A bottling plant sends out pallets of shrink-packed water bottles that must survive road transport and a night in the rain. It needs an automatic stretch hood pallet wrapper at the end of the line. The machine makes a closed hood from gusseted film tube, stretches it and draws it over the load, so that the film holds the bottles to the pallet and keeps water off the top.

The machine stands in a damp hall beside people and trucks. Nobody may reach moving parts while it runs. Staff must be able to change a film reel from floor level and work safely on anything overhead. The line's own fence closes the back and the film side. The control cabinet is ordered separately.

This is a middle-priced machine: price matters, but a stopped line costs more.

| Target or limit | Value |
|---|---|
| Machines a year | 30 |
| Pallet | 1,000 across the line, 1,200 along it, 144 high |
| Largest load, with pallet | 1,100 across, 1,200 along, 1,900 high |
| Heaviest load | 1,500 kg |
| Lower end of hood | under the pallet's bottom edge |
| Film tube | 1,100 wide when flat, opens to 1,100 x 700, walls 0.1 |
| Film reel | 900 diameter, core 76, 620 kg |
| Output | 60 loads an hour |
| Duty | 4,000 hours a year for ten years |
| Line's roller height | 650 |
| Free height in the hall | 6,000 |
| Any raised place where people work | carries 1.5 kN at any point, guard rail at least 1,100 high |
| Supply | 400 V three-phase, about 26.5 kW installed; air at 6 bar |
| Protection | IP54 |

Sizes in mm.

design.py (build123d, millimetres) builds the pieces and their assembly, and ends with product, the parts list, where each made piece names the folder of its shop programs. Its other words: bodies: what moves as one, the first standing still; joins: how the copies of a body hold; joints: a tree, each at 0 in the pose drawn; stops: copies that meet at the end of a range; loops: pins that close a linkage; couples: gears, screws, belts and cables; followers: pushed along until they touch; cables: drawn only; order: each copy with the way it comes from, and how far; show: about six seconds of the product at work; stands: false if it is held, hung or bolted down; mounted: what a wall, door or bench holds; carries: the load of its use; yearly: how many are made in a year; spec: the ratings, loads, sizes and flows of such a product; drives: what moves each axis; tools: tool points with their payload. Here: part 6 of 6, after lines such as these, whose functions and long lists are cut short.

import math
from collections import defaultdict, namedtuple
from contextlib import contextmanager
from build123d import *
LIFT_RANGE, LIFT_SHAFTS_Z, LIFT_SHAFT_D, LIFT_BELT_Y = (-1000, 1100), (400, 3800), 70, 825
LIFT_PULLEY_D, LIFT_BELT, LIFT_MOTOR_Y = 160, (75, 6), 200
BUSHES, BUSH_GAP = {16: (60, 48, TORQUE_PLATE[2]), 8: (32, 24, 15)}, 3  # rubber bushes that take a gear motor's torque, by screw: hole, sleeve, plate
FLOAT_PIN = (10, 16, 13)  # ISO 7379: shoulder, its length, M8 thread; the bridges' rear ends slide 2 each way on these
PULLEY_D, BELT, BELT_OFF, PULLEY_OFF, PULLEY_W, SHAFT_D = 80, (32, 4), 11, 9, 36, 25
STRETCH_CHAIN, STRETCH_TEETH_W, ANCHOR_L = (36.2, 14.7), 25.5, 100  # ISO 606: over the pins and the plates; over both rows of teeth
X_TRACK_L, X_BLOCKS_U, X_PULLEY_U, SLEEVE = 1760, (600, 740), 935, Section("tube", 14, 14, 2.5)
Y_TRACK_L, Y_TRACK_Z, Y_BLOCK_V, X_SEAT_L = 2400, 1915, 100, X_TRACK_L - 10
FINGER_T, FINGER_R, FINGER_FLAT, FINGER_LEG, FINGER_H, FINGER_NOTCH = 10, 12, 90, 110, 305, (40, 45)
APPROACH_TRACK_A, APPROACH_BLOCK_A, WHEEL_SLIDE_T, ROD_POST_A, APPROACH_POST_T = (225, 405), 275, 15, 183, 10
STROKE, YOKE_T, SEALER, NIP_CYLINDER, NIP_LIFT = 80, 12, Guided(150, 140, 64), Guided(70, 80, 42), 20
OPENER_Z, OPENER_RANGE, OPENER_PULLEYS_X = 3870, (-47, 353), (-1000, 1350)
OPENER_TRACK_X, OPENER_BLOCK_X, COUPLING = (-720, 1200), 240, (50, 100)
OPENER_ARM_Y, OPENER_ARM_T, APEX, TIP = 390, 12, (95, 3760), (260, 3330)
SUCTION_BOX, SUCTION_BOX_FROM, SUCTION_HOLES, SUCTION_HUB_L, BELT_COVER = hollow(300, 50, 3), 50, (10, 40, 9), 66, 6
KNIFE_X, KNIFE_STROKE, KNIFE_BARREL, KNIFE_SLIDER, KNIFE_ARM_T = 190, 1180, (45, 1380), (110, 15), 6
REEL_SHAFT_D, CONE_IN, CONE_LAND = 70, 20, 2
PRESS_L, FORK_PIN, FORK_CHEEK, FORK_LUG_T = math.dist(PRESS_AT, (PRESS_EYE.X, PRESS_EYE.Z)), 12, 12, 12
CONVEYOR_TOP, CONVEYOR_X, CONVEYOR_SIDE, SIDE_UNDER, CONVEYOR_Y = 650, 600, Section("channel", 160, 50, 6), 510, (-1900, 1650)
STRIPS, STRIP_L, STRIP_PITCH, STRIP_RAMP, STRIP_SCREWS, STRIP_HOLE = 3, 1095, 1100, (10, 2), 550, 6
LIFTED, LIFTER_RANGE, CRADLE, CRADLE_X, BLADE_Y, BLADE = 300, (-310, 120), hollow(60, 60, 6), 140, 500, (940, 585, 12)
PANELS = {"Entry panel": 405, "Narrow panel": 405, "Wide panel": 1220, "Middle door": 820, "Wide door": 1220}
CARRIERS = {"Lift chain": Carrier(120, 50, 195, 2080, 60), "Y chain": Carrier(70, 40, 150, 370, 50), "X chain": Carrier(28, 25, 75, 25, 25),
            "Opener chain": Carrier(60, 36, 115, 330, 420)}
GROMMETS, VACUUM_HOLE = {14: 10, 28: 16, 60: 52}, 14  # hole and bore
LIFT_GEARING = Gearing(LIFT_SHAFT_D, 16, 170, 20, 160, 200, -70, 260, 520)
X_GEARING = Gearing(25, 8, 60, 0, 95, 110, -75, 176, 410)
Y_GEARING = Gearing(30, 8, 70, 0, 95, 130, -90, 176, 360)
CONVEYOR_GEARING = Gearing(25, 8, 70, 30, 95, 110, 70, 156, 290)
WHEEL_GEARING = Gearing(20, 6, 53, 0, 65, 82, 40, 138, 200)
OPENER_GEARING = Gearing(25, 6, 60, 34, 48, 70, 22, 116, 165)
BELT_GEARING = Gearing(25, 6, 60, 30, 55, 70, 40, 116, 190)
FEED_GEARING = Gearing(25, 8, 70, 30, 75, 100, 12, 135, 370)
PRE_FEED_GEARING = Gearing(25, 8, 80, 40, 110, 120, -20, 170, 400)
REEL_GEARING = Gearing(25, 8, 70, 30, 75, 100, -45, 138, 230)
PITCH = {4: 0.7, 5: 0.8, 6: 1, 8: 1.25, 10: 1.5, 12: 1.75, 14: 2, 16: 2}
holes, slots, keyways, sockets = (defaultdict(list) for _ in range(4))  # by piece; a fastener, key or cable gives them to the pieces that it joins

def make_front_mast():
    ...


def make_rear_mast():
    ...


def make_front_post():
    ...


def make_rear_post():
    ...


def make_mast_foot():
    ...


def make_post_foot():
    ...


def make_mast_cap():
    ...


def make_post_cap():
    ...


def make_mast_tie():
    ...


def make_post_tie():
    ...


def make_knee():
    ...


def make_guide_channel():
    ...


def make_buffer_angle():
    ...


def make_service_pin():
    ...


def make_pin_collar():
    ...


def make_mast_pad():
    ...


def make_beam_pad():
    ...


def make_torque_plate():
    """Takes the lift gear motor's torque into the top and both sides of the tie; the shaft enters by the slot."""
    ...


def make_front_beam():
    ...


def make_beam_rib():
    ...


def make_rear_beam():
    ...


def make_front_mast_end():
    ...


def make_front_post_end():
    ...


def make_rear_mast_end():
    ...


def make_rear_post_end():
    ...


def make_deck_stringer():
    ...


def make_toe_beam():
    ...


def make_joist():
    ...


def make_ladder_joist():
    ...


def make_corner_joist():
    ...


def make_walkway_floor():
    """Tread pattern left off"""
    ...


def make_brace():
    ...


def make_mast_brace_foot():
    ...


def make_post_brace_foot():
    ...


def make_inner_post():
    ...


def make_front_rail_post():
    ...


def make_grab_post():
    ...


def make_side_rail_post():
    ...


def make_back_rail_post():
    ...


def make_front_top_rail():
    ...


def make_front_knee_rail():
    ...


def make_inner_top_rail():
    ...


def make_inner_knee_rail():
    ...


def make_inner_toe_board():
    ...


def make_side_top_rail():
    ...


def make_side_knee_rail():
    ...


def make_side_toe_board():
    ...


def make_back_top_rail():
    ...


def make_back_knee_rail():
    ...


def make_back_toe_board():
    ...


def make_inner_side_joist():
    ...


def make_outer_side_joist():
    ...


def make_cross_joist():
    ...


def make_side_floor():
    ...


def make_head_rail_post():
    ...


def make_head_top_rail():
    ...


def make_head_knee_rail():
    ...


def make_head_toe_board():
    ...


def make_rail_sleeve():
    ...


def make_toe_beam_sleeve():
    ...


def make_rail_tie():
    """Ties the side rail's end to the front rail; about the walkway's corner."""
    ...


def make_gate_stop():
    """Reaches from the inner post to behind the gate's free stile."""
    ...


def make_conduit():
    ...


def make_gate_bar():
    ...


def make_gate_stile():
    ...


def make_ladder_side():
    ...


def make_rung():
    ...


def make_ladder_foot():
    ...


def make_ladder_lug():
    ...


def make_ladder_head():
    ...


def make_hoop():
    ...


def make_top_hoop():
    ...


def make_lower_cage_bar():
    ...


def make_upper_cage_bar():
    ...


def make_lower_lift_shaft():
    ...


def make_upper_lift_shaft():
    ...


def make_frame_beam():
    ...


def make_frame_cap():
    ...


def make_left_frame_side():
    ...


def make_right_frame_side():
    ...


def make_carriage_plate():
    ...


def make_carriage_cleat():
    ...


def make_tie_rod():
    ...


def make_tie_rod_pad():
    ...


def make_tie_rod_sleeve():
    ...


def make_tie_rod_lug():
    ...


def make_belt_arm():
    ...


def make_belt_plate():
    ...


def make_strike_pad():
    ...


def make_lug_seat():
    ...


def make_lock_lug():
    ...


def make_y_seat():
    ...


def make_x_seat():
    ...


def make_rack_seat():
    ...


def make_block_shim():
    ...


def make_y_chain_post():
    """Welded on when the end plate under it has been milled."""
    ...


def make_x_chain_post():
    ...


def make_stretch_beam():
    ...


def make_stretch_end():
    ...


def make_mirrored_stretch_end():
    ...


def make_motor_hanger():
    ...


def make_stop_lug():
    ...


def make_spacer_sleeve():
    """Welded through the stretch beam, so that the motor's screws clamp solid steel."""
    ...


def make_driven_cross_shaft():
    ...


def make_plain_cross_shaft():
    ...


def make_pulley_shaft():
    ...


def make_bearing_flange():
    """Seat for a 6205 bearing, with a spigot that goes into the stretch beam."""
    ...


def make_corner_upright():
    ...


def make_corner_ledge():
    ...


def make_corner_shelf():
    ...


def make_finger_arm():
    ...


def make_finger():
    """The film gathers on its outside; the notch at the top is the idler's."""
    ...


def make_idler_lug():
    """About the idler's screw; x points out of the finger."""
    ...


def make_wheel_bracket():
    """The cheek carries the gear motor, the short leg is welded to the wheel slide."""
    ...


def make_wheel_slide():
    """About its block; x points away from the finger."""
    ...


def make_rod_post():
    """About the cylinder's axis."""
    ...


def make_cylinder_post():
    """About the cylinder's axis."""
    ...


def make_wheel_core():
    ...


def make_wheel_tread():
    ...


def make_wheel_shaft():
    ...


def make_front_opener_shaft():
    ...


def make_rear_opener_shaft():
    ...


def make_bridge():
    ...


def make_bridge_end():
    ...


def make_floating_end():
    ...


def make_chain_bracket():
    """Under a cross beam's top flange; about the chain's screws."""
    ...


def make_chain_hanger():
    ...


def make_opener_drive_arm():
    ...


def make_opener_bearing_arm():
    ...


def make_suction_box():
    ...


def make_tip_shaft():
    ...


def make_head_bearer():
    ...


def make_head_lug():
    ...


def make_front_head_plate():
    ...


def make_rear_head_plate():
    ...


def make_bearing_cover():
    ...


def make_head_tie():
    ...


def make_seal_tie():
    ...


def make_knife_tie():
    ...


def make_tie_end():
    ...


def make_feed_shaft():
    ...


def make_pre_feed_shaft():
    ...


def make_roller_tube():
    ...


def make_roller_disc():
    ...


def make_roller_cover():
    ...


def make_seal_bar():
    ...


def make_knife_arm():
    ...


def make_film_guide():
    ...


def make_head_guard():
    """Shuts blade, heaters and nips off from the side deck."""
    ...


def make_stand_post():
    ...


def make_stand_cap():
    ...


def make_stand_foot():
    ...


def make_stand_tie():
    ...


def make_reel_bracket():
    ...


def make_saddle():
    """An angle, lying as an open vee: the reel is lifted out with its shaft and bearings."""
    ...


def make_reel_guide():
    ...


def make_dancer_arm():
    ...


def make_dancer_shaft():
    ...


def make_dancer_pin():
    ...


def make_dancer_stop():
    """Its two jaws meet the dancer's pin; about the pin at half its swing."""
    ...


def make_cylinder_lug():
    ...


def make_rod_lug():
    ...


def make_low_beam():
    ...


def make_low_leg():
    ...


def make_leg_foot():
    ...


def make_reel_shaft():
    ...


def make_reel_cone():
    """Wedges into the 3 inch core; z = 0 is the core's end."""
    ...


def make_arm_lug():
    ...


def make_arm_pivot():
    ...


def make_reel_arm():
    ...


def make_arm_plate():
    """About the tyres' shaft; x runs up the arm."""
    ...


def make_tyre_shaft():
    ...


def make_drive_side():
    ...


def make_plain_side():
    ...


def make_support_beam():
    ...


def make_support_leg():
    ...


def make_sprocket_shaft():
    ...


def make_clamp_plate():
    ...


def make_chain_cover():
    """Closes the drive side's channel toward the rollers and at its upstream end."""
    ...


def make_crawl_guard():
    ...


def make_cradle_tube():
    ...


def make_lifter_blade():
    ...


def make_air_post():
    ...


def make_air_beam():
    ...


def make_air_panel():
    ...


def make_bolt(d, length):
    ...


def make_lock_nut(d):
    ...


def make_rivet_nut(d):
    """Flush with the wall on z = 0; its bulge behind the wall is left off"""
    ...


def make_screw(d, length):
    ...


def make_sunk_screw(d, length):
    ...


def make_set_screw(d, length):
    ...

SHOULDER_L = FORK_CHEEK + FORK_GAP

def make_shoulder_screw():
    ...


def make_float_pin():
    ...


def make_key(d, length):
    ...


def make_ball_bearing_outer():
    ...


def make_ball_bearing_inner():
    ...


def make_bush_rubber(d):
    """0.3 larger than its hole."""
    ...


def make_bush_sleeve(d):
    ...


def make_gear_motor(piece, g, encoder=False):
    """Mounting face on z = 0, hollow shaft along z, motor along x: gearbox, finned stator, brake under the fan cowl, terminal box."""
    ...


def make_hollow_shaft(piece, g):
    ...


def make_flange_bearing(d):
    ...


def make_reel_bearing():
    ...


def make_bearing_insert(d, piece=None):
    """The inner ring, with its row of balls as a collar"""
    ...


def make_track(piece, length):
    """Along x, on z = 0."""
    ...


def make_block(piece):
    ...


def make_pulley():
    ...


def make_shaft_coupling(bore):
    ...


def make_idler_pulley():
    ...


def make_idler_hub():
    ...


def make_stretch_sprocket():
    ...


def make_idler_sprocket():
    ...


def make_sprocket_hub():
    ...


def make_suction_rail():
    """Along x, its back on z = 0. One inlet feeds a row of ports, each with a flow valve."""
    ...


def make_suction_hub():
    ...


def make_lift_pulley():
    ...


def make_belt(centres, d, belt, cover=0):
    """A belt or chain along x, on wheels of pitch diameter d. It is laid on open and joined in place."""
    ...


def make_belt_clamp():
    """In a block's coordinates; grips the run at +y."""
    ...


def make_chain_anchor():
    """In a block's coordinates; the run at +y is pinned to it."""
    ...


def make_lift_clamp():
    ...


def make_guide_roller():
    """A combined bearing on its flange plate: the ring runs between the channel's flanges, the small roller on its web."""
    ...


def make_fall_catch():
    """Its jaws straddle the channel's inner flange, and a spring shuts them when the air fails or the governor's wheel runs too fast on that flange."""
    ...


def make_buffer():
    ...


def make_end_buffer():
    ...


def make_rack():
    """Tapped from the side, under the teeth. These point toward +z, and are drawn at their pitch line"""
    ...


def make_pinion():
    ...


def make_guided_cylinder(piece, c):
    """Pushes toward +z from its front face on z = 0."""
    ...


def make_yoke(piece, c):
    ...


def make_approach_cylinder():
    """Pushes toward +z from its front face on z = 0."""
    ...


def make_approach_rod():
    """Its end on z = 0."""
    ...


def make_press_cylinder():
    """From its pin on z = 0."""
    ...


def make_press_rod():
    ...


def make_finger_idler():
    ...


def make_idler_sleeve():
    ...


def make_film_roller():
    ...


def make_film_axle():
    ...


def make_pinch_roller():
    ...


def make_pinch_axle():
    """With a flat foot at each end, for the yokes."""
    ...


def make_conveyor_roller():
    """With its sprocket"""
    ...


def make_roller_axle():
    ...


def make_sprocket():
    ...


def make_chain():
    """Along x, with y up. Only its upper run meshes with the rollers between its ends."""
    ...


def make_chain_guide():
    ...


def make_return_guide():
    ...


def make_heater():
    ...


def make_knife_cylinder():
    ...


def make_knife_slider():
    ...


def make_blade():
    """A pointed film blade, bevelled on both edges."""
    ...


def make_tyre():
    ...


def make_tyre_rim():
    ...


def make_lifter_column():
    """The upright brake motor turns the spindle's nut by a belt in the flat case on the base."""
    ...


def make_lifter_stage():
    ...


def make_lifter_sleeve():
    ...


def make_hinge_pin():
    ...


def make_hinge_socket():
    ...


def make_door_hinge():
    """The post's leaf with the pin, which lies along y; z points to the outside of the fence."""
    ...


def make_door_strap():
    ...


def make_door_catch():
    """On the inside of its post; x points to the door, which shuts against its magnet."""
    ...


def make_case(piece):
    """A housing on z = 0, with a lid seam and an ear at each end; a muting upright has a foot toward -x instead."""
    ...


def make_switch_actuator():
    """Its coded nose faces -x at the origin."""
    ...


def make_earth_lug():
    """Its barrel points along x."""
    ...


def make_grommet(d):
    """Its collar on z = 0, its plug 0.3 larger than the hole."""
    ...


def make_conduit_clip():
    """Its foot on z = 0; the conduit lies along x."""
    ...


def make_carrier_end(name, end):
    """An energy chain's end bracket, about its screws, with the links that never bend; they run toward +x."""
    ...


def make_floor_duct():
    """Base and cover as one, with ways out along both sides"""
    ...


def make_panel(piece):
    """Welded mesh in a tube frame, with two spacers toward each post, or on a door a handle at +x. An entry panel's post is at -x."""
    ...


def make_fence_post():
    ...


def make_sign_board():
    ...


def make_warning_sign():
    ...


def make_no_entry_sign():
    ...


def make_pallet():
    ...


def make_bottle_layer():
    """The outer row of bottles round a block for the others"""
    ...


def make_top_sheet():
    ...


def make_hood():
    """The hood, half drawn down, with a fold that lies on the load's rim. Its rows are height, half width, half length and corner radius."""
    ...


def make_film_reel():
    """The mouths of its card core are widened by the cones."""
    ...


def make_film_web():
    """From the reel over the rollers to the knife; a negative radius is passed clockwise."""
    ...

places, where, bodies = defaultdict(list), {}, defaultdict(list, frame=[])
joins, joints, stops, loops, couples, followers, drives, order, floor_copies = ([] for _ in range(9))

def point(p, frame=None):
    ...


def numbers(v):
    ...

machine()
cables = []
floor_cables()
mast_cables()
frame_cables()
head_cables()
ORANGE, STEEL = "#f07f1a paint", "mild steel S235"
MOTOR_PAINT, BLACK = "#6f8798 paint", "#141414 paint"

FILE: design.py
MADE_OF = {  # all other made pieces are painted structural steel
    **dict.fromkeys(["Lower lift shaft", "Upper lift shaft", "Driven cross shaft", "Plain cross shaft", "Pulley shaft", "Wheel shaft", "Front opener shaft",
                     "Rear opener shaft", "Tip shaft", "Reel shaft", "Tyre shaft", "Sprocket shaft"], ("steel C45", "steel")),
    **dict.fromkeys(["Feed shaft", "Pre feed shaft", "Roller tube", "Roller disc", "Block shim"], (STEEL, "steel")),
    **dict.fromkeys(["Bearing flange", "Wheel core", "Reel cone", "Wheel bracket", "Wheel slide", "Rod post", "Knife arm", "Service pin", "Pin collar",
                     "Clamp plate"], (STEEL, "zinc steel")),
    **dict.fromkeys(["Finger", "Finger arm", "Idler lug", "Film guide"], ("stainless steel 304", "stainless steel")),
    **dict.fromkeys(["Wheel tread", "Roller cover"], ("rubber NBR", "black rubber")),
    "Crawl guard": (STEEL, BLACK), "Seal bar": ("aluminium 6061-T6", "aluminium"), "Conduit": ("aluminium 6061-T6", "aluminium"), "Guide channel": ("structural steel S355", ORANGE)}


def unit(name, finish, material=STEEL, **parts):
    """The pieces of one bought unit, with their masses in kg."""
    return {piece.replace("_", " "): {"bought": name, "finish": finish, "material": material, "grams": round(1000 * kg)} for piece, kg in parts.items()}


def motor(piece, name, kg, shaft_kg):
    name += ", thermal protector"
    return {**unit(name, MOTOR_PAINT, "cast iron", **{piece: kg}), **unit(name, "steel", "steel C45", **{piece + " shaft": shaft_kg})}


ALUMINIUM = "aluminium 6063-T6"
BOUGHT = {
    **motor("Lift motor", "bevel gear motor 400 V 11 kW 15:1 IP54, spring brake, multiturn encoder, hollow shaft 70", 140, 7),
    **motor("Stretch X motor", "bevel gear motor 400 V 1.5 kW 24:1 IP54, spring brake, absolute encoder, hollow shaft 25", 31, 1.2),
    **motor("Stretch Y motor", "bevel gear motor 400 V 1.5 kW 24:1 IP54, spring brake, absolute encoder, hollow shaft 30", 30, 1.4),
    **motor("Conveyor motor", "bevel gear motor 400 V 0.55 kW 26:1 IP54, spring brake, hollow shaft 25", 18, 1.2),
    **motor("Wheel motor", "worm gear motor 400 V 0.37 kW 11:1 IP54, spring brake, hollow shaft 20", 9, 0.5),
    **motor("Opener motor", "worm gear motor 400 V 0.18 kW 15:1 IP54, built-in multiturn encoder, hollow shaft 25", 6, 0.9),
    **motor("Belt motor", "worm gear motor 400 V 0.18 kW 14:1 IP54, hollow shaft 25", 6.5, 0.9),
    **motor("Feed motor", "worm gear motor 400 V 0.55 kW 11:1 IP54, spring brake, encoder, hollow shaft 25", 15, 1.2),
    **motor("Pre feed motor", "bevel gear motor 400 V 0.75 kW 11:1 IP54, spring brake, encoder, hollow shaft 25", 24, 1.4),
    **motor("Reel motor", "worm gear motor 400 V 0.37 kW 25:1 IP54, spring brake, hollow shaft 25", 11, 1.2),
    **unit("three-part lifting column with ball screw, 20 kN, stroke 430, brake motor 400 V 2.2 kW, end switches, thermal protector",
           "#55595e paint", Lifter_column=70, Lifter_stage=14, Lifter_sleeve=22),
    **unit("compact pneumatic cylinder 40 x 85, with end switches", "aluminium", ALUMINIUM, Approach_cylinder=0.7, Approach_rod=0.25),
    **unit("guided pneumatic cylinder 25 x 25, spring return", "aluminium", ALUMINIUM, Nip_cylinder=0.65, Nip_yoke=0.35),
    **unit("guided pneumatic cylinder 50 x 85, cushioned, with end switches", "aluminium", ALUMINIUM, Seal_cylinder=3.2, Seal_yoke=1.4),
    **unit("rodless pneumatic cylinder 25 x 1180, with end switches, mounting slots at one end", "aluminium", ALUMINIUM, Knife_cylinder=4.2, Knife_slider=0.4),
    **unit("pneumatic cylinder 50 x 160, with throttles and a clevis at each end", "aluminium", ALUMINIUM, Press_cylinder=2.1, Press_rod=1.2),
    "Shoulder screw": {**unit("shoulder screw ISO 7379 12 x 25", "blackened steel", screw=0.05)["screw"],
                       "threads": [{"male": True, "d": 10, "pitch": PITCH[10], "from": [0, 0, -SHOULDER_L], "to": [0, 0, -SHOULDER_L - FORK_CHEEK]}]},
    "Float pin": {**unit("shoulder screw ISO 7379 10 x 16", "blackened steel", screw=0.025)["screw"],
                  "threads": [{"male": True, "d": 8, "pitch": PITCH[8], "from": [0, 0, -FLOAT_PIN[1]], "to": [0, 0, -FLOAT_PIN[1] - FLOAT_PIN[2]]}]},
    **{f"Bush {part} {d}": unit(f"bonded rubber bush {d} x {outer} x {t}", finish, material, bush=kg * d ** 2 / 256)["bush"]
       for d, (outer, _, t) in BUSHES.items() for part, finish, material, kg in (("rubber", "black rubber", "rubber NR", 0.024), ("sleeve", "zinc steel", STEEL, 0.3))},
    **unit("blind rivet nut M5, flush head", "zinc steel", Rivet_nut_M5=0.002),
    **unit("blind rivet nut M6, flush head", "zinc steel", Rivet_nut_M6=0.003),
    **unit("profile rail guide 30 x 1760, sealed blocks", "steel", X_track=7.8, X_block=0.9),
    **unit("profile rail guide 30 x 2400, sealed blocks", "steel", Y_track=10.7, Y_block=0.9),
    **unit("profile rail guide 30 x 1920, tapped from below, sealed blocks", "steel", Opener_track=8.6, Opener_block=0.9),
    **unit("profile rail guide 30 x 180, sealed block", "steel", Approach_track=0.8, Approach_block=0.9),
    **unit("rack and pinion set, module 2.5, 32 teeth, rack tapped from the side", "blackened steel", Rack=8.5, Pinion=1),
    **unit("flange bearing UCF205, sealed", "#3c4a55 paint", "cast iron", Flange_bearing_25=0.6, Bearing_insert_25=0.2),
    **unit("flange bearing UCF206, sealed", "#3c4a55 paint", "cast iron", Flange_bearing_30=0.8, Bearing_insert_30=0.3),
    **unit("flange bearing UCF214, sealed", "#3c4a55 paint", "cast iron", Flange_bearing_70=3.9, Bearing_insert_70=2),
    **unit("self-aligning insert ball bearing 70 in a round cartridge 150, sealed", "steel", "bearing steel 100Cr6", Reel_bearing=2.6, Reel_insert=2),
    **{piece: {"bought": "BEARING 6205"} for piece in ("Ball bearing outer", "Ball bearing inner")},
    **unit("toothed pulley 8M, 31 teeth, bore 25 with keyway", "zinc steel", "steel C45", Pulley=1.3),
    **unit("rigid shaft coupling 50 x 100, bore 25 with keyway", "blackened steel", Shaft_coupling_25=1.1),
    **unit("rigid shaft coupling 50 x 100, bore 30 with keyway", "blackened steel", Shaft_coupling_30=1),
    **unit("idler pulley 8M, 31 teeth, on sealed ball bearings", "aluminium", ALUMINIUM, Idler_pulley=0.4, Idler_hub=0.2),
    **unit("suction pulley 8M, 31 teeth, on sealed ball bearings, vacuum port in its hub", "aluminium", ALUMINIUM, Suction_pulley=0.4, Suction_hub=0.3),
    **unit("toothed pulley AT20, 25 teeth, bore 70 with keyway", "zinc steel", Lift_pulley=10),
    **unit("toothed belt 75 AT20, steel cords, open length", "black rubber", "TPU", Lift_belt=5.3),
    **unit("duplex roller chain 10B-2, lubricated for life", "steel", Stretch_chain=7.2),
    **unit("duplex sprocket 10B-2, 16 teeth, bore 25 with keyway", "blackened steel", "steel C45", Stretch_sprocket=1),
    **unit("idler sprocket 10B-2, 16 teeth, on sealed needle bearings", "blackened steel", "steel C45", Idler_sprocket=0.8, Sprocket_hub=0.2),
    **unit("chain anchor 10B-2, with a pin and a tension bolt for each end", "zinc steel", Chain_anchor=0.8),
    **unit("toothed belt 8M x 32, steel cords, open length 4950", "black rubber", "TPU", Opener_belt=1),
    **unit("toothed belt 8M x 32 x 1168 with pin joint, toothless middle track, 6 mm cover with suction pockets", "black rubber", "TPU", Suction_belt=0.45),
    **unit("vacuum slide rail 360 x 32 with sealing rib and nine self-closing flow valves", "white plastic", "HDPE", Suction_rail=0.15),
    **unit("belt clamp and tensioner 8M x 32", "zinc steel", Belt_clamp=0.55),
    **unit("belt clamp and tensioner 75 AT20", "zinc steel", Lift_clamp=9.5),
    **unit("combined bearing 4.456 on flange plate, adjustable side roller, sealed", "steel", "bearing steel 100Cr6", Guide_roller=4),
    **unit("safety catch 20 kN, spring applied, air released, with a governor that trips it at 1.2 m/s", "#9aa3a8 paint", Fall_catch=7),
    **unit("rubber buffer 75 x 40, M12", "black rubber", "rubber NR", Buffer=0.35),
    **unit("rubber stop 30 x 36 with steel seat for an M5 screw", "black rubber", "rubber NR", End_buffer=0.03),
    **unit("support roller 32 x 44 on sealed ball bearings", "stainless steel", "stainless steel 420", Finger_idler=0.18, Idler_sleeve=0.06),
    **unit("film guide roller 80 x 1370 on sealed ball bearings, axle 20", "aluminium", ALUMINIUM, Film_roller=3, Film_axle=3.4),
    **unit("pinch roller 80 x 1280 on sealed ball bearings, axle 20 with flats", "aluminium", ALUMINIUM, Pinch_roller=3, Pinch_axle=3.4),
    **unit("pallet conveyor roller 89 x 1130 on sealed ball bearings, sprocket 10B 15 teeth, axle 20", "zinc steel", Conveyor_roller=8, Roller_axle=2.9),
    **unit("sprocket 10B, 15 teeth, bore 25 with keyway", "blackened steel", Sprocket=0.5),
    **unit("roller chain 10B-1 with connecting link", "blackened steel", Chain=6.6),
    **unit(f"chain guide 20 x 12 x {STRIP_L}, polyethylene in a tapped steel profile", "zinc steel", Chain_guide=0.8),
    **unit(f"chain return guide 38 x 13 x {STRIP_L}, polyethylene in a tapped aluminium profile", "aluminium", ALUMINIUM, Return_guide=0.82),
    **unit("impulse sealing strip 230 V 1000 W, PTFE cloth, with thermocouple and thermal fuse", "#8a6d45 paint", "stainless steel 304", Heater=1.1),
    **unit("film blade 100 x 40 x 1.5, hardened and ground", "stainless steel", "stainless steel 420", Blade=0.03),
    **unit("wheel 270 x 80, bore 25 with keyway", "black rubber", "rubber NR", Tyre=1.6),
    **unit("wheel 270 x 80, bore 25 with keyway", "zinc steel", Tyre_rim=1.1),
    **unit("weld-on spring hinge 80, self-closing, with stops at 0 and 90 degrees", ORANGE, Hinge_pin=0.2, Hinge_socket=0.2),
    **unit("guard door hinge with a stop at 90 degrees", BLACK, Door_hinge=0.5, Door_strap=0.35),
    **unit("door stop with magnetic catch", BLACK, Door_catch=0.8),
    **unit("suction head 24 V with two bellows cups 40, and an ejector and a vacuum switch each for cups, rail and pulley", "white plastic", "acetal (POM)",
           Suction_head=1),
    **unit("terminal box IP54 with plug connectors 400 V 50 A", "#c9ccc8 paint", Terminal_box=7),
    **unit("junction box IP54 with remote inputs 24 V, 300 x 200", "#c9ccc8 paint", Head_box=4),
    **unit("junction box IP54 with remote inputs 24 V, 200 x 150", "#8d9aa3 paint", Frame_box=4),
    **unit("junction box IP54 with cable glands and remote inputs 24 V, 120 x 80", "#8d9aa3 paint", ALUMINIUM, Opener_box=0.9),
    **unit("valve manifold 24 V, six 5/2 valves", "aluminium", ALUMINIUM, Valve_manifold=1.4),
    **unit("air distributor block G1/2, three outlets", "aluminium", ALUMINIUM, Air_distributor=0.8),
    **{f"Grommet {d}": unit(f"rubber grommet {d} x {bore}", "black rubber", "rubber NBR", grommet=d / 3000)["grommet"] for d, bore in GROMMETS.items()},
    **unit("hand lever valve 5/2, G1/8, with detent", "aluminium", ALUMINIUM, Hand_valve=0.4),
    **unit("air service unit G1/2: dump valve 24 V, filter, regulator, pressure switch", "#3f74b5 paint", ALUMINIUM, Air_service_unit=4),
    **unit("two-channel inductive safety switch 24 V, range 12", "#d8b020 plastic", "PBT-GF30", Limit_switch=0.12),
    **unit("ultrasonic height sensor 24 V, side-looking", "#b8bcc0 plastic", "PBT-GF30", Height_sensor=0.2),
    **unit("diffuse photocell 24 V with background suppression, range 600", "#2c62a8 plastic", "ABS", Photocell=0.06),
    **unit("retro-reflective muting sensor 24 V for clear goods, on its upright", "#f0cc14 paint", ALUMINIUM, Muting_sensor=0.4),
    **unit("reflector 50 on its upright", "aluminium", ALUMINIUM, Reflector=0.3),
    **unit("two-channel safety switch 24 V with sprung roller lever, for a slack belt", "#d8483c plastic", "PA6-GF30", Slack_switch=0.25),
    **unit("tilt sensor 24 V, 4 to 20 mA", "#2c62a8 plastic", "PBT-GF30", Tilt_sensor=0.08),
    **unit("two-channel key switch 24 V in its box, key free only when off", "#d8b020 plastic", "PC", Key_switch=0.3),
    **{f"{name} {end} end": unit(f"energy chain {c.wide} x {c.high} R{c.bend}, {end} end with strain relief", "black plastic", "PA6-GF30",
                                 end=c.wide * c.high * (getattr(c, end) + 1.6 * c.bend) / 3e6)["end"] for name, c in CARRIERS.items() for end in ("fixed", "moving")},
    **unit("floor cable duct 255 x 32 with side outlets", "aluminium", ALUMINIUM, Floor_duct=10.5),
    **unit("two-channel non-contact safety switch 24 V, on within 7, off beyond 10", "#d8483c plastic", "PA6-GF30", Gate_switch=0.2),
    **unit("coded actuator on its bracket", "#b8bcc0 plastic", "PA6-GF30", Switch_actuator=0.08),
    **unit("earth lug M6 with toothed contact washer", "zinc steel", Earth_lug=0.01),
    **unit("two-channel emergency stop button 24 V in its box", "#d82a1e plastic", "PC", Stop_button=0.3),
    **unit("safety light curtain 24 V, 600 high, with four-sensor muting and its lamp", "#f0cc14 paint", ALUMINIUM, Light_curtain=1.3),
    **unit("conduit clip 32", "#9aa3a8 plastic", "PA6", Conduit_clip=0.02),
    **unit("reel of gusseted stretch film 900 x 1100, core 76", "#e4e8f0 plastic", "LDPE", Film_reel=620),
    **unit("guard post 80 x 80 x 2050 with foot", BLACK, Fence_post=11),
    **{piece: unit(f"guard {piece.split()[1]} {w} x 1900, mesh 50 x 3" + ", for one post" * (piece == "Entry panel"), BLACK, panel=6 + w / 120)["panel"]
       for piece, w in PANELS.items()},
    **unit("sign board 285 x 440", "black plastic", "PVC", Sign_board=0.5),
    **unit("self-adhesive warning sign", "#f0cc14 plastic", "PVC", Warning_sign=0.05),
    **unit("self-adhesive prohibition sign 225", "white plastic", "PVC", No_entry_sign=0.05)}
PROPS = {**unit("pool pallet 1200 x 1000", "#c8402e paint", "pine", Pallet=28),
         **unit("layer of 156 water bottles of 1.5 l", "#86bdd6 plastic", "PET", Bottle_layer=240),
         **unit("top sheet 1060 x 1150", "#f4f2f0 paint", "card", Top_sheet=0.5), **unit("hood of stretch film", "#e4e8f0 plastic", "LDPE", Hood=2),
         **unit("gusseted stretch film tube, 1100 wide", "#eceaf0 plastic", "LDPE", Film_web=4)}
STANDARDS = {"Bolt": "ISO4017", "Screw": "ISO4762", "Sunk screw": "ISO10642", "Set screw": "ISO4026", "Lock nut": "ISO7040"}


def listed(piece):
    kind, _, size = piece.rpartition(" ")
    if kind in STANDARDS and size[-1].isdigit():
        return {"bought": f"{STANDARDS[kind]} {size}"}
    if kind == "Key" and size[-1].isdigit():
        return {"bought": f"parallel key DIN 6885 A {size}", "material": "steel C45", "finish": "steel"}
    material, finish = MADE_OF.get(piece, (STEEL, ORANGE))
    entry = {**PROPS[piece], "prop": True} if piece in PROPS else BOUGHT.get(piece) or {"folder": piece.lower().replace(" ", "_"), "material": material,
                                                                                        "finish": finish}
    threads = [{"male": False, "d": h.d, "pitch": PITCH[h.d], "from": numbers(h.at),
                "to": numbers(h.at + h.along * h.depth)} for h in holes[piece] if h.kind == "tap"]
    return {**entry, **({"threads": threads} if threads else {}), **({"flexible": True} if piece in ("Film web", "Hood") else {})}


def copies(piece, shape):
    return [place * shape for place in places[piece]]


if __name__ == "__main__":
    assembly = Compound(children=[
        *copies("Mast foot", make_mast_foot()),  # Mast foot
        *copies("Front mast", make_front_mast()),  # Front mast
        *copies("Mast tie", make_mast_tie()),  # Mast tie
        *copies("Rear mast", make_rear_mast()),  # Rear mast
        *copies("Mast pad", make_mast_pad()),  # Mast pad
        *copies("Mast cap", make_mast_cap()),  # Mast cap
        *copies("Guide channel", make_guide_channel()),  # Guide channel
        *copies("Torque plate", make_torque_plate()),  # Torque plate
        *copies("Earth lug", make_earth_lug()),  # Earth lug
        *copies("Buffer angle", make_buffer_angle()),  # Buffer angle
        *copies("Buffer", make_buffer()),  # Buffer
        *copies("Lower lift shaft", make_lower_lift_shaft()),  # Lower lift shaft
        *copies("Lift motor", make_gear_motor("Lift motor", LIFT_GEARING, encoder=True)),  # Lift motor
        *copies("Lift motor shaft", make_hollow_shaft("Lift motor shaft", LIFT_GEARING)),  # Lift motor shaft
        *copies("Lift pulley", make_lift_pulley()),  # Lift pulley
        *copies("Flange bearing 70", make_flange_bearing(70)),  # Flange bearing 70
        *copies("Bearing insert 70", make_bearing_insert(70)),  # Bearing insert 70
        *copies("Bush rubber 16", make_bush_rubber(16)),  # Bush rubber 16
        *copies("Bush sleeve 16", make_bush_sleeve(16)),  # Bush sleeve 16
        *copies("Lifter column", make_lifter_column()),  # Lifter column
        *copies("Lifter stage", make_lifter_stage()),  # Lifter stage
        *copies("Lifter sleeve", make_lifter_sleeve()),  # Lifter sleeve
        *copies("Lifter blade", make_lifter_blade()),  # Lifter blade
        *copies("Cradle tube", make_cradle_tube()),  # Cradle tube
        *copies("Drive side", make_drive_side()),  # Drive side
        *copies("Chain guide", make_chain_guide()),  # Chain guide
        *copies("Return guide", make_return_guide()),  # Return guide
        *copies("Chain cover", make_chain_cover()),  # Chain cover
        *copies("Roller axle", make_roller_axle()),  # Roller axle
        *copies("Conveyor roller", make_conveyor_roller()),  # Conveyor roller
        *copies("Clamp plate", make_clamp_plate()),  # Clamp plate
        *copies("Sprocket shaft", make_sprocket_shaft()),  # Sprocket shaft
        *copies("Sprocket", make_sprocket()),  # Sprocket
        *copies("Conveyor motor", make_gear_motor("Conveyor motor", CONVEYOR_GEARING)),  # Conveyor motor
        *copies("Conveyor motor shaft", make_hollow_shaft("Conveyor motor shaft", CONVEYOR_GEARING)),  # Conveyor motor shaft
        *copies("Plain side", make_plain_side()),  # Plain side
        *copies("Support beam", make_support_beam()),  # Support beam
        *copies("Support leg", make_support_leg()),  # Support leg
        *copies("Leg foot", make_leg_foot()),  # Leg foot
        *copies("Photocell", make_case("Photocell")),  # Photocell
        *copies("Chain", make_chain()),  # Chain
        *copies("Reflector", make_case("Reflector")),  # Reflector
        *copies("Muting sensor", make_case("Muting sensor")),  # Muting sensor
        *copies("Pallet", make_pallet()),  # Pallet
        *copies("Bottle layer", make_bottle_layer()),  # Bottle layer
        *copies("Top sheet", make_top_sheet()),  # Top sheet
        *copies("Frame beam", make_frame_beam()),  # Frame beam
        *copies("Left frame side", make_left_frame_side()),  # Left frame side
        *copies("Right frame side", make_right_frame_side()),  # Right frame side
        *copies("Frame cap", make_frame_cap()),  # Frame cap
        *copies("Carriage plate", make_carriage_plate()),  # Carriage plate
        *copies("Tie rod pad", make_tie_rod_pad()),  # Tie rod pad
        *copies("Tie rod", make_tie_rod()),  # Tie rod
        *copies("Tie rod sleeve", make_tie_rod_sleeve()),  # Tie rod sleeve
        *copies("Tie rod lug", make_tie_rod_lug()),  # Tie rod lug
        *copies("Carriage cleat", make_carriage_cleat()),  # Carriage cleat
        *copies("Belt arm", make_belt_arm()),  # Belt arm
        *copies("Belt plate", make_belt_plate()),  # Belt plate
        *copies("Strike pad", make_strike_pad()),  # Strike pad
        *copies("Lug seat", make_lug_seat()),  # Lug seat
        *copies("Y seat", make_y_seat()),  # Y seat
        *copies("Rack seat", make_rack_seat()),  # Rack seat
        *copies("Guide roller", make_guide_roller()),  # Guide roller
        *copies("Fall catch", make_fall_catch()),  # Fall catch
        *copies("Lift clamp", make_lift_clamp()),  # Lift clamp
        *copies("Slack switch", make_case("Slack switch")),  # Slack switch
        *copies("Y chain fixed end", make_carrier_end("Y chain", "fixed")),  # Y chain fixed end
        *copies("Y track", make_track("Y track", Y_TRACK_L)),  # Y track
        *copies("Y block", make_block("Y block")),  # Y block
        *copies("End buffer", make_end_buffer()),  # End buffer
        *copies("Stretch beam", make_stretch_beam()),  # Stretch beam
        *copies("Mirrored stretch end", make_mirrored_stretch_end()),  # Mirrored stretch end
        *copies("Stretch end", make_stretch_end()),  # Stretch end
        *copies("X seat", make_x_seat()),  # X seat
        *copies("Y chain post", make_y_chain_post()),  # Y chain post
        *copies("Y chain moving end", make_carrier_end("Y chain", "moving")),  # Y chain moving end
        *copies("Motor hanger", make_motor_hanger()),  # Motor hanger
        *copies("Spacer sleeve", make_spacer_sleeve()),  # Spacer sleeve
        *copies("Stop lug", make_stop_lug()),  # Stop lug
        *copies("Block shim", make_block_shim()),  # Block shim
        *copies("X track", make_track("X track", X_TRACK_L)),  # X track
        *copies("X block", make_block("X block")),  # X block
        *copies("X chain fixed end", make_carrier_end("X chain", "fixed")),  # X chain fixed end
        *copies("Corner upright", make_corner_upright()),  # Corner upright
        *copies("Corner ledge", make_corner_ledge()),  # Corner ledge
        *copies("Corner shelf", make_corner_shelf()),  # Corner shelf
        *copies("Cylinder post", make_cylinder_post()),  # Cylinder post
        *copies("X chain post", make_x_chain_post()),  # X chain post
        *copies("Chain anchor", make_chain_anchor()),  # Chain anchor
        *copies("X chain moving end", make_carrier_end("X chain", "moving")),  # X chain moving end
        *copies("Finger arm", make_finger_arm()),  # Finger arm
        *copies("Finger", make_finger()),  # Finger
        *copies("Idler lug", make_idler_lug()),  # Idler lug
        *copies("Idler sleeve", make_idler_sleeve()),  # Idler sleeve
        *copies("Finger idler", make_finger_idler()),  # Finger idler
        *copies("Approach track", make_track("Approach track", APPROACH_TRACK_A[1] - APPROACH_TRACK_A[0])),  # Approach track
        *copies("Approach block", make_block("Approach block")),  # Approach block
        *copies("Wheel bracket", make_wheel_bracket()),  # Wheel bracket
        *copies("Wheel slide", make_wheel_slide()),  # Wheel slide
        *copies("Rod post", make_rod_post()),  # Rod post

        *copies("Wheel motor", make_gear_motor("Wheel motor", WHEEL_GEARING)),  # Wheel motor
        *copies("Wheel motor shaft", make_hollow_shaft("Wheel motor shaft", WHEEL_GEARING)),  # Wheel motor shaft
        *copies("Wheel shaft", make_wheel_shaft()),  # Wheel shaft
        *copies("Wheel core", make_wheel_core()),  # Wheel core
        *copies("Wheel tread", make_wheel_tread()),  # Wheel tread
        *copies("Approach cylinder", make_approach_cylinder()),  # Approach cylinder
        *copies("Approach rod", make_approach_rod()),  # Approach rod
        *copies("Stretch X motor", make_gear_motor("Stretch X motor", X_GEARING, encoder=True)),  # Stretch X motor
        *copies("Stretch X motor shaft", make_hollow_shaft("Stretch X motor shaft", X_GEARING)),  # Stretch X motor shaft
        *copies("Bearing flange", make_bearing_flange()),  # Bearing flange
        *copies("Ball bearing outer", make_ball_bearing_outer()),  # Ball bearing outer
        *copies("Ball bearing inner", make_ball_bearing_inner()),  # Ball bearing inner
        *copies("Pulley shaft", make_pulley_shaft()),  # Pulley shaft
        *copies("Stretch sprocket", make_stretch_sprocket()),  # Stretch sprocket
        *copies("Sprocket hub", make_sprocket_hub()),  # Sprocket hub
        *copies("Idler sprocket", make_idler_sprocket()),  # Idler sprocket
        *copies("Stretch chain", make_belt(2 * X_PULLEY_U, PULLEY_D, STRETCH_CHAIN)),  # Stretch chain
        *copies("Stretch Y motor", make_gear_motor("Stretch Y motor", Y_GEARING, encoder=True)),  # Stretch Y motor
        *copies("Stretch Y motor shaft", make_hollow_shaft("Stretch Y motor shaft", Y_GEARING)),  # Stretch Y motor shaft
        *copies("Bush rubber 8", make_bush_rubber(8)),  # Bush rubber 8
        *copies("Bush sleeve 8", make_bush_sleeve(8)),  # Bush sleeve 8
        *copies("Driven cross shaft", make_driven_cross_shaft()),  # Driven cross shaft
        *copies("Shaft coupling 30", make_shaft_coupling(30)),  # Shaft coupling 30
        *copies("Plain cross shaft", make_plain_cross_shaft()),  # Plain cross shaft
        *copies("Flange bearing 30", make_flange_bearing(30)),  # Flange bearing 30
        *copies("Bearing insert 30", make_bearing_insert(30)),  # Bearing insert 30
        *copies("Rack", make_rack()),  # Rack
        *copies("Pinion", make_pinion()),  # Pinion
        *copies("Lift chain moving end", make_carrier_end("Lift chain", "moving")),  # Lift chain moving end
        *copies("Frame box", make_case("Frame box")),  # Frame box
        *copies("Valve manifold", make_case("Valve manifold")),  # Valve manifold
        *copies("Lock lug", make_lock_lug()),  # Lock lug
        *copies("Service pin", make_service_pin()),  # Service pin
        *copies("Pin collar", make_pin_collar()),  # Pin collar
        *copies("Hood", make_hood()),  # Hood
        *copies("Upper lift shaft", make_upper_lift_shaft()),  # Upper lift shaft
        *copies("Lift belt", make_belt(LIFT_SHAFTS_Z[1] - LIFT_SHAFTS_Z[0], LIFT_PULLEY_D, LIFT_BELT)),  # Lift belt
        *copies("Limit switch", make_case("Limit switch")),  # Limit switch
        *copies("Lift chain fixed end", make_carrier_end("Lift chain", "fixed")),  # Lift chain fixed end
        *copies("Terminal box", make_case("Terminal box")),  # Terminal box
        *copies("Air distributor", make_case("Air distributor")),  # Air distributor
        *copies("Front post", make_front_post()),  # Front post
        *copies("Post tie", make_post_tie()),  # Post tie
        *copies("Rear post", make_rear_post()),  # Rear post
        *copies("Post foot", make_post_foot()),  # Post foot
        *copies("Post cap", make_post_cap()),  # Post cap
        *copies("Knee", make_knee()),  # Knee
        *copies("Front beam", make_front_beam()),  # Front beam
        *copies("Front mast end", make_front_mast_end()),  # Front mast end
        *copies("Front post end", make_front_post_end()),  # Front post end
        *copies("Beam rib", make_beam_rib()),  # Beam rib
        *copies("Chain bracket", make_chain_bracket()),  # Chain bracket
        *copies("Opener chain fixed end", make_carrier_end("Opener chain", "fixed")),  # Opener chain fixed end
        *copies("Opener track", make_track("Opener track", OPENER_TRACK_X[1] - OPENER_TRACK_X[0])),  # Opener track
        *copies("Opener block", make_block("Opener block")),  # Opener block
        *copies("Idler hub", make_idler_hub()),  # Idler hub
        *copies("Idler pulley", make_idler_pulley()),  # Idler pulley
        *copies("Bridge", make_bridge()),  # Bridge
        *copies("Floating end", make_floating_end()),  # Floating end
        *copies("Bridge end", make_bridge_end()),  # Bridge end
        *copies("Chain hanger", make_chain_hanger()),  # Chain hanger
        *copies("Opener drive arm", make_opener_drive_arm()),  # Opener drive arm
        *copies("Opener bearing arm", make_opener_bearing_arm()),  # Opener bearing arm
        *copies("Suction box", make_suction_box()),  # Suction box
        *copies("Tip shaft", make_tip_shaft()),  # Tip shaft
        *copies("Pulley", make_pulley()),  # Pulley
        *copies("Belt motor", make_gear_motor("Belt motor", BELT_GEARING)),  # Belt motor
        *copies("Belt motor shaft", make_hollow_shaft("Belt motor shaft", BELT_GEARING)),  # Belt motor shaft
        *copies("Flange bearing 25", make_flange_bearing(25)),  # Flange bearing 25
        *copies("Bearing insert 25", make_bearing_insert(25)),  # Bearing insert 25
        *copies("Suction hub", make_suction_hub()),  # Suction hub
        *copies("Suction pulley", make_idler_pulley()),  # Suction pulley
        *copies("Suction rail", make_suction_rail()),  # Suction rail
        *copies("Suction belt", make_belt(math.dist(APEX, TIP), PULLEY_D, BELT, BELT_COVER)),  # Suction belt
        *copies("Grommet 14", make_grommet(14)),  # Grommet 14
        *copies("Suction head", make_case("Suction head")),  # Suction head
        *copies("Belt clamp", make_belt_clamp()),  # Belt clamp
        *copies("Opener chain moving end", make_carrier_end("Opener chain", "moving")),  # Opener chain moving end
        *copies("Opener box", make_case("Opener box")),  # Opener box
        *copies("Shaft coupling 25", make_shaft_coupling(25)),  # Shaft coupling 25
        *copies("Front opener shaft", make_front_opener_shaft()),  # Front opener shaft
        *copies("Rear opener shaft", make_rear_opener_shaft()),  # Rear opener shaft
        *copies("Rear beam", make_rear_beam()),  # Rear beam
        *copies("Rear mast end", make_rear_mast_end()),  # Rear mast end
        *copies("Rear post end", make_rear_post_end()),  # Rear post end
        *copies("Beam pad", make_beam_pad()),  # Beam pad
        *copies("Float pin", make_float_pin()),  # Float pin
        *copies("Opener motor", make_gear_motor("Opener motor", OPENER_GEARING)),  # Opener motor
        *copies("Opener motor shaft", make_hollow_shaft("Opener motor shaft", OPENER_GEARING)),  # Opener motor shaft
        *copies("Opener belt", make_belt(OPENER_PULLEYS_X[1] - OPENER_PULLEYS_X[0], PULLEY_D, BELT)),  # Opener belt
        *copies("Rear head plate", make_rear_head_plate()),  # Rear head plate
        *copies("Head bearer", make_head_bearer()),  # Head bearer
        *copies("Head lug", make_head_lug()),  # Head lug
        *copies("Head rail post", make_head_rail_post()),  # Head rail post
        *copies("Head top rail", make_head_top_rail()),  # Head top rail
        *copies("Head knee rail", make_head_knee_rail()),  # Head knee rail
        *copies("Head toe board", make_head_toe_board()),  # Head toe board
        *copies("Tie end", make_tie_end()),  # Tie end
        *copies("Head tie", make_head_tie()),  # Head tie
        *copies("Seal tie", make_seal_tie()),  # Seal tie
        *copies("Seal cylinder", make_guided_cylinder("Seal cylinder", SEALER)),  # Seal cylinder
        *copies("Seal yoke", make_yoke("Seal yoke", SEALER)),  # Seal yoke
        *copies("Seal bar", make_seal_bar()),  # Seal bar
        *copies("Heater", make_heater()),  # Heater
        *copies("Film guide", make_film_guide()),  # Film guide
        *copies("Knife tie", make_knife_tie()),  # Knife tie
        *copies("Knife cylinder", make_knife_cylinder()),  # Knife cylinder
        *copies("Knife slider", make_knife_slider()),  # Knife slider
        *copies("Knife arm", make_knife_arm()),  # Knife arm
        *copies("Blade", make_blade()),  # Blade
        *copies("Film roller", make_film_roller()),  # Film roller
        *copies("Film axle", make_film_axle()),  # Film axle
        *copies("Pinch axle", make_pinch_axle()),  # Pinch axle
        *copies("Pinch roller", make_pinch_roller()),  # Pinch roller
        *copies("Nip cylinder", make_guided_cylinder("Nip cylinder", NIP_CYLINDER)),  # Nip cylinder
        *copies("Nip yoke", make_yoke("Nip yoke", NIP_CYLINDER)),  # Nip yoke
        *copies("Front head plate", make_front_head_plate()),  # Front head plate
        *copies("Head guard", make_head_guard()),  # Head guard
        *copies("Pre feed shaft", make_pre_feed_shaft()),  # Pre feed shaft
        *copies("Roller disc", make_roller_disc()),  # Roller disc
        *copies("Roller tube", make_roller_tube()),  # Roller tube
        *copies("Roller cover", make_roller_cover()),  # Roller cover
        *copies("Bearing cover", make_bearing_cover()),  # Bearing cover
        *copies("Pre feed motor", make_gear_motor("Pre feed motor", PRE_FEED_GEARING, encoder=True)),  # Pre feed motor
        *copies("Pre feed motor shaft", make_hollow_shaft("Pre feed motor shaft", PRE_FEED_GEARING)),  # Pre feed motor shaft
        *copies("Feed shaft", make_feed_shaft()),  # Feed shaft
        *copies("Feed motor", make_gear_motor("Feed motor", FEED_GEARING, encoder=True)),  # Feed motor
        *copies("Feed motor shaft", make_hollow_shaft("Feed motor shaft", FEED_GEARING)),  # Feed motor shaft
        *copies("Head box", make_case("Head box")),  # Head box
        *copies("Grommet 60", make_grommet(60)),  # Grommet 60
        *copies("Deck stringer", make_deck_stringer()),  # Deck stringer
        *copies("Ladder joist", make_ladder_joist()),  # Ladder joist
        *copies("Joist", make_joist()),  # Joist
        *copies("Corner joist", make_corner_joist()),  # Corner joist
        *copies("Toe beam", make_toe_beam()),  # Toe beam
        *copies("Walkway floor", make_walkway_floor()),  # Walkway floor
        *copies("Brace", make_brace()),  # Brace
        *copies("Mast brace foot", make_mast_brace_foot()),  # Mast brace foot
        *copies("Post brace foot", make_post_brace_foot()),  # Post brace foot
        *copies("Inner post", make_inner_post()),  # Inner post
        *copies("Inner top rail", make_inner_top_rail()),  # Inner top rail
        *copies("Inner knee rail", make_inner_knee_rail()),  # Inner knee rail
        *copies("Inner toe board", make_inner_toe_board()),  # Inner toe board
        *copies("Grab post", make_grab_post()),  # Grab post
        *copies("Toe beam sleeve", make_toe_beam_sleeve()),  # Toe beam sleeve
        *copies("Front rail post", make_front_rail_post()),  # Front rail post
        *copies("Rail sleeve", make_rail_sleeve()),  # Rail sleeve
        *copies("Front top rail", make_front_top_rail()),  # Front top rail
        *copies("Front knee rail", make_front_knee_rail()),  # Front knee rail
        *copies("Gate stop", make_gate_stop()),  # Gate stop
        *copies("Gate stile", make_gate_stile()),  # Gate stile
        *copies("Gate bar", make_gate_bar()),  # Gate bar
        *copies("Hinge pin", make_hinge_pin()),  # Hinge pin
        *copies("Hinge socket", make_hinge_socket()),  # Hinge socket
        *copies("Stop button", make_case("Stop button")),  # Stop button
        *copies("Gate switch", make_case("Gate switch")),  # Gate switch
        *copies("Switch actuator", make_switch_actuator()),  # Switch actuator
        *copies("Height sensor", make_case("Height sensor")),  # Height sensor
        *copies("Conduit clip", make_conduit_clip()),  # Conduit clip
        *copies("Conduit", make_conduit()),  # Conduit
        *copies("Grommet 28", make_grommet(28)),  # Grommet 28
        *copies("Inner side joist", make_inner_side_joist()),  # Inner side joist
        *copies("Cross joist", make_cross_joist()),  # Cross joist
        *copies("Outer side joist", make_outer_side_joist()),  # Outer side joist
        *copies("Side floor", make_side_floor()),  # Side floor
        *copies("Back rail post", make_back_rail_post()),  # Back rail post
        *copies("Side top rail", make_side_top_rail()),  # Side top rail
        *copies("Side rail post", make_side_rail_post()),  # Side rail post
        *copies("Rail tie", make_rail_tie()),  # Rail tie
        *copies("Side knee rail", make_side_knee_rail()),  # Side knee rail
        *copies("Side toe board", make_side_toe_board()),  # Side toe board
        *copies("Back top rail", make_back_top_rail()),  # Back top rail
        *copies("Back knee rail", make_back_knee_rail()),  # Back knee rail
        *copies("Back toe board", make_back_toe_board()),  # Back toe board
        *copies("Ladder side", make_ladder_side()),  # Ladder side
        *copies("Rung", make_rung()),  # Rung
        *copies("Ladder foot", make_ladder_foot()),  # Ladder foot
        *copies("Ladder lug", make_ladder_lug()),  # Ladder lug
        *copies("Ladder head", make_ladder_head()),  # Ladder head
        *copies("Hoop", make_hoop()),  # Hoop
        *copies("Lower cage bar", make_lower_cage_bar()),  # Lower cage bar
        *copies("Upper cage bar", make_upper_cage_bar()),  # Upper cage bar
        *copies("Top hoop", make_top_hoop()),  # Top hoop
        *copies("Stand post", make_stand_post()),  # Stand post
        *copies("Stand tie", make_stand_tie()),  # Stand tie
        *copies("Cylinder lug", make_cylinder_lug()),  # Cylinder lug
        *copies("Stand foot", make_stand_foot()),  # Stand foot
        *copies("Stand cap", make_stand_cap()),  # Stand cap
        *copies("Reel bracket", make_reel_bracket()),  # Reel bracket
        *copies("Saddle", make_saddle()),  # Saddle
        *copies("Reel guide", make_reel_guide()),  # Reel guide
        *copies("Arm lug", make_arm_lug()),  # Arm lug
        *copies("Low beam", make_low_beam()),  # Low beam
        *copies("Low leg", make_low_leg()),  # Low leg
        *copies("Dancer stop", make_dancer_stop()),  # Dancer stop
        *copies("Dancer shaft", make_dancer_shaft()),  # Dancer shaft
        *copies("Dancer arm", make_dancer_arm()),  # Dancer arm
        *copies("Dancer pin", make_dancer_pin()),  # Dancer pin
        *copies("Tilt sensor", make_case("Tilt sensor")),  # Tilt sensor
        *copies("Hand valve", make_case("Hand valve")),  # Hand valve
        *copies("Film reel", make_film_reel()),  # Film reel
        *copies("Reel cone", make_reel_cone()),  # Reel cone
        *copies("Reel shaft", make_reel_shaft()),  # Reel shaft
        *copies("Reel bearing", make_reel_bearing()),  # Reel bearing
        *copies("Reel insert", make_bearing_insert(REEL_SHAFT_D, "Reel insert")),  # Reel insert
        *copies("Reel arm", make_reel_arm()),  # Reel arm
        *copies("Arm pivot", make_arm_pivot()),  # Arm pivot
        *copies("Arm plate", make_arm_plate()),  # Arm plate
        *copies("Rod lug", make_rod_lug()),  # Rod lug
        *copies("Reel motor", make_gear_motor("Reel motor", REEL_GEARING)),  # Reel motor
        *copies("Reel motor shaft", make_hollow_shaft("Reel motor shaft", REEL_GEARING)),  # Reel motor shaft
        *copies("Tyre shaft", make_tyre_shaft()),  # Tyre shaft
        *copies("Tyre rim", make_tyre_rim()),  # Tyre rim
        *copies("Tyre", make_tyre()),  # Tyre
        *copies("Press cylinder", make_press_cylinder()),  # Press cylinder
        *copies("Press rod", make_press_rod()),  # Press rod
        *copies("Shoulder screw", make_shoulder_screw()),  # Shoulder screw
        *copies("Film web", make_film_web()),  # Film web
        *copies("Air beam", make_air_beam()),  # Air beam
        *copies("Air post", make_air_post()),  # Air post
        *copies("Air panel", make_air_panel()),  # Air panel
        *copies("Air service unit", make_case("Air service unit")),  # Air service unit
        *copies("Floor duct", make_floor_duct()),  # Floor duct
        *copies("Fence post", make_fence_post()),  # Fence post
        *copies("Entry panel", make_panel("Entry panel")),  # Entry panel
        *copies("Narrow panel", make_panel("Narrow panel")),  # Narrow panel
        *copies("Door catch", make_door_catch()),  # Door catch
        *copies("Wide door", make_panel("Wide door")),  # Wide door
        *copies("Door hinge", make_door_hinge()),  # Door hinge
        *copies("Door strap", make_door_strap()),  # Door strap
        *copies("Light curtain", make_case("Light curtain")),  # Light curtain
        *copies("Crawl guard", make_crawl_guard()),  # Crawl guard
        *copies("Sign board", make_sign_board()),  # Sign board
        *copies("Warning sign", make_warning_sign()),  # Warning sign
        *copies("No entry sign", make_no_entry_sign()),  # No entry sign
        *copies("Key switch", make_case("Key switch")),  # Key switch
        *copies("Wide panel", make_panel("Wide panel")),  # Wide panel
        *copies("Middle door", make_panel("Middle door")),  # Middle door
        *copies("Bolt M8x16", make_bolt(8, 16)),  # Bolt M8x16
        *copies("Bolt M8x20", make_bolt(8, 20)),  # Bolt M8x20
        *copies("Bolt M10x16", make_bolt(10, 16)),  # Bolt M10x16
        *copies("Bolt M10x20", make_bolt(10, 20)),  # Bolt M10x20
        *copies("Bolt M10x25", make_bolt(10, 25)),  # Bolt M10x25
        *copies("Bolt M10x70", make_bolt(10, 70)),  # Bolt M10x70
        *copies("Bolt M10x130", make_bolt(10, 130)),  # Bolt M10x130
        *copies("Bolt M12x20", make_bolt(12, 20)),  # Bolt M12x20
        *copies("Bolt M12x25", make_bolt(12, 25)),  # Bolt M12x25
        *copies("Bolt M12x30", make_bolt(12, 30)),  # Bolt M12x30
        *copies("Bolt M12x35", make_bolt(12, 35)),  # Bolt M12x35
        *copies("Bolt M12x45", make_bolt(12, 45)),  # Bolt M12x45
        *copies("Bolt M12x70", make_bolt(12, 70)),  # Bolt M12x70
        *copies("Bolt M12x100", make_bolt(12, 100)),  # Bolt M12x100
        *copies("Bolt M16x40", make_bolt(16, 40)),  # Bolt M16x40
        *copies("Bolt M16x45", make_bolt(16, 45)),  # Bolt M16x45
        *copies("Key 6x32", make_key(20, 32)),  # Key 6x32
        *copies("Key 6x50", make_key(20, 50)),  # Key 6x50
        *copies("Key 8x25", make_key(25, 25)),  # Key 8x25
        *copies("Key 8x32", make_key(25, 32)),  # Key 8x32
        *copies("Key 8x45", make_key(25, 45)),  # Key 8x45
        *copies("Key 8x50", make_key(25, 50)),  # Key 8x50
        *copies("Key 20x70", make_key(70, 70)),  # Key 20x70
        *copies("Key 20x100", make_key(70, 100)),  # Key 20x100
        *copies("Lock nut M8", make_lock_nut(8)),  # Lock nut M8
        *copies("Lock nut M10", make_lock_nut(10)),  # Lock nut M10
        *copies("Lock nut M12", make_lock_nut(12)),  # Lock nut M12
        *copies("Rivet nut M5", make_rivet_nut(5)),  # Rivet nut M5
        *copies("Rivet nut M6", make_rivet_nut(6)),  # Rivet nut M6
        *copies("Screw M5x8", make_screw(5, 8)),  # Screw M5x8
        *copies("Screw M5x12", make_screw(5, 12)),  # Screw M5x12
        *copies("Screw M5x16", make_screw(5, 16)),  # Screw M5x16
        *copies("Screw M5x45", make_screw(5, 45)),  # Screw M5x45
        *copies("Screw M5x50", make_screw(5, 50)),  # Screw M5x50
        *copies("Screw M6x8", make_screw(6, 8)),  # Screw M6x8
        *copies("Screw M6x10", make_screw(6, 10)),  # Screw M6x10
        *copies("Screw M6x12", make_screw(6, 12)),  # Screw M6x12
        *copies("Screw M6x16", make_screw(6, 16)),  # Screw M6x16
        *copies("Screw M6x20", make_screw(6, 20)),  # Screw M6x20
        *copies("Screw M6x35", make_screw(6, 35)),  # Screw M6x35
        *copies("Screw M6x50", make_screw(6, 50)),  # Screw M6x50
        *copies("Screw M6x90", make_screw(6, 90)),  # Screw M6x90
        *copies("Screw M6x110", make_screw(6, 110)),  # Screw M6x110
        *copies("Screw M8x12", make_screw(8, 12)),  # Screw M8x12
        *copies("Screw M8x16", make_screw(8, 16)),  # Screw M8x16
        *copies("Screw M8x20", make_screw(8, 20)),  # Screw M8x20
        *copies("Screw M8x25", make_screw(8, 25)),  # Screw M8x25
        *copies("Screw M8x30", make_screw(8, 30)),  # Screw M8x30
        *copies("Screw M8x80", make_screw(8, 80)),  # Screw M8x80
        *copies("Screw M8x100", make_screw(8, 100)),  # Screw M8x100
        *copies("Screw M8x140", make_screw(8, 140)),  # Screw M8x140
        *copies("Screw M8x170", make_screw(8, 170)),  # Screw M8x170
        *copies("Screw M10x16", make_screw(10, 16)),  # Screw M10x16
        *copies("Screw M10x25", make_screw(10, 25)),  # Screw M10x25
        *copies("Screw M10x70", make_screw(10, 70)),  # Screw M10x70
        *copies("Screw M12x20", make_screw(12, 20)),  # Screw M12x20
        *copies("Set screw M6x6", make_set_screw(6, 6)),  # Set screw M6x6
        *copies("Set screw M6x10", make_set_screw(6, 10)),  # Set screw M6x10
        *copies("Set screw M8x12", make_set_screw(8, 12)),  # Set screw M8x12
        *copies("Set screw M8x20", make_set_screw(8, 20)),  # Set screw M8x20
        *copies("Sunk screw M8x120", make_sunk_screw(8, 120)),  # Sunk screw M8x120
    ])

Y_SLIDES, X_SLIDES = ["stretch y front", "stretch y rear"], ["stretch x rear right", "stretch x front left"]
STRETCHERS, OPENER_BELTS = Y_SLIDES + X_SLIDES, ["opener left belts", "opener right belts"]
CORNERS = [f"{end} {hand}" for end in ("front", "rear") for hand in ("left", "right")]
SEALS, FEEDS = ["seal left", "seal right"], ["pre-feed", "upper feed", "lower feed"]


def move(seconds, *settings):
    return {"move": {name: value for names, value in settings for name in ([names] if isinstance(names, str) else names)}, "seconds": seconds}


WHEELS, APPROACHES = [c + " wheel" for c in CORNERS], [c + " approach" for c in CORNERS]

product = {
    "name": "Stretch hood pallet wrapper",
    "yearly": 30,
    "pieces": {piece: listed(piece) for piece in places},
    "bodies": dict(bodies),
    "joins": joins,
    "joints": joints,
    "stops": stops,
    "loops": loops,
    "couples": couples,
    "followers": followers,
    "drives": drives,
    "cables": cables,
    "order": order,
    "stands": False,
    "mounted": floor_copies,  # the anchors in their holes belong to the floor and are left off
    "tools": [*[{"on": f"Finger-{k}", "at": numbers(point((0, 0, FINGER_H), where[f"Finger-{k}"])), "payload_kg": 50} for k in range(1, 5)],
              {"on": "Lifter sleeve-1", "at": [0, 0, CONVEYOR_TOP + LIFTED], "payload_kg": 1500}],
    "carries": [{"on": ["Walkway floor-1"], "newtons": 1500}, {"on": ["Lifter blade-1", "Lifter blade-2"], "newtons": 14700}],
    "show": [
        move(1.4, ("lift", -950), (WHEELS, -720)),  # the hood is drawn down
        move(0.4, (STRETCHERS, 70), (APPROACHES, STROKE), ("opener right", OPENER_RANGE[0])),  # the fingers let go
        move(1.4, ("lift", 700), ("lifter", -LIFTED), (FEEDS, 720), (OPENER_BELTS, 900), ("reel tyres", 200)),  # the next film is fed
        move(0.8, (X_SLIDES, -290), (Y_SLIDES, -150), ("opener right", 138), ("conveyor", 260), ("reel tyres", 320)),  # its mouth is opened to 700 x 1,100
        move(0.5, ("lift", LIFT_RANGE[1])),  # the fingers enter it
        move(0.8, (APPROACHES, 0), (WHEELS, 360), (FEEDS, 1320), ("reel tyres", 590), ("opener right", 350)),  # the wheels gather the film
        move(0.3, (SEALS, STROKE)),
        move(0.6, ("knife", KNIFE_STROKE)),
        move(0.9, (SEALS, 0), (STRETCHERS, 0), ("lift", 700))],  # the hood is stretched
    "spec": {"grams": 5640000, "volts": 400, "watts": 26500, "ip": 54, "hot": {"Heater-1": 180, "Heater-2": 180}},
}
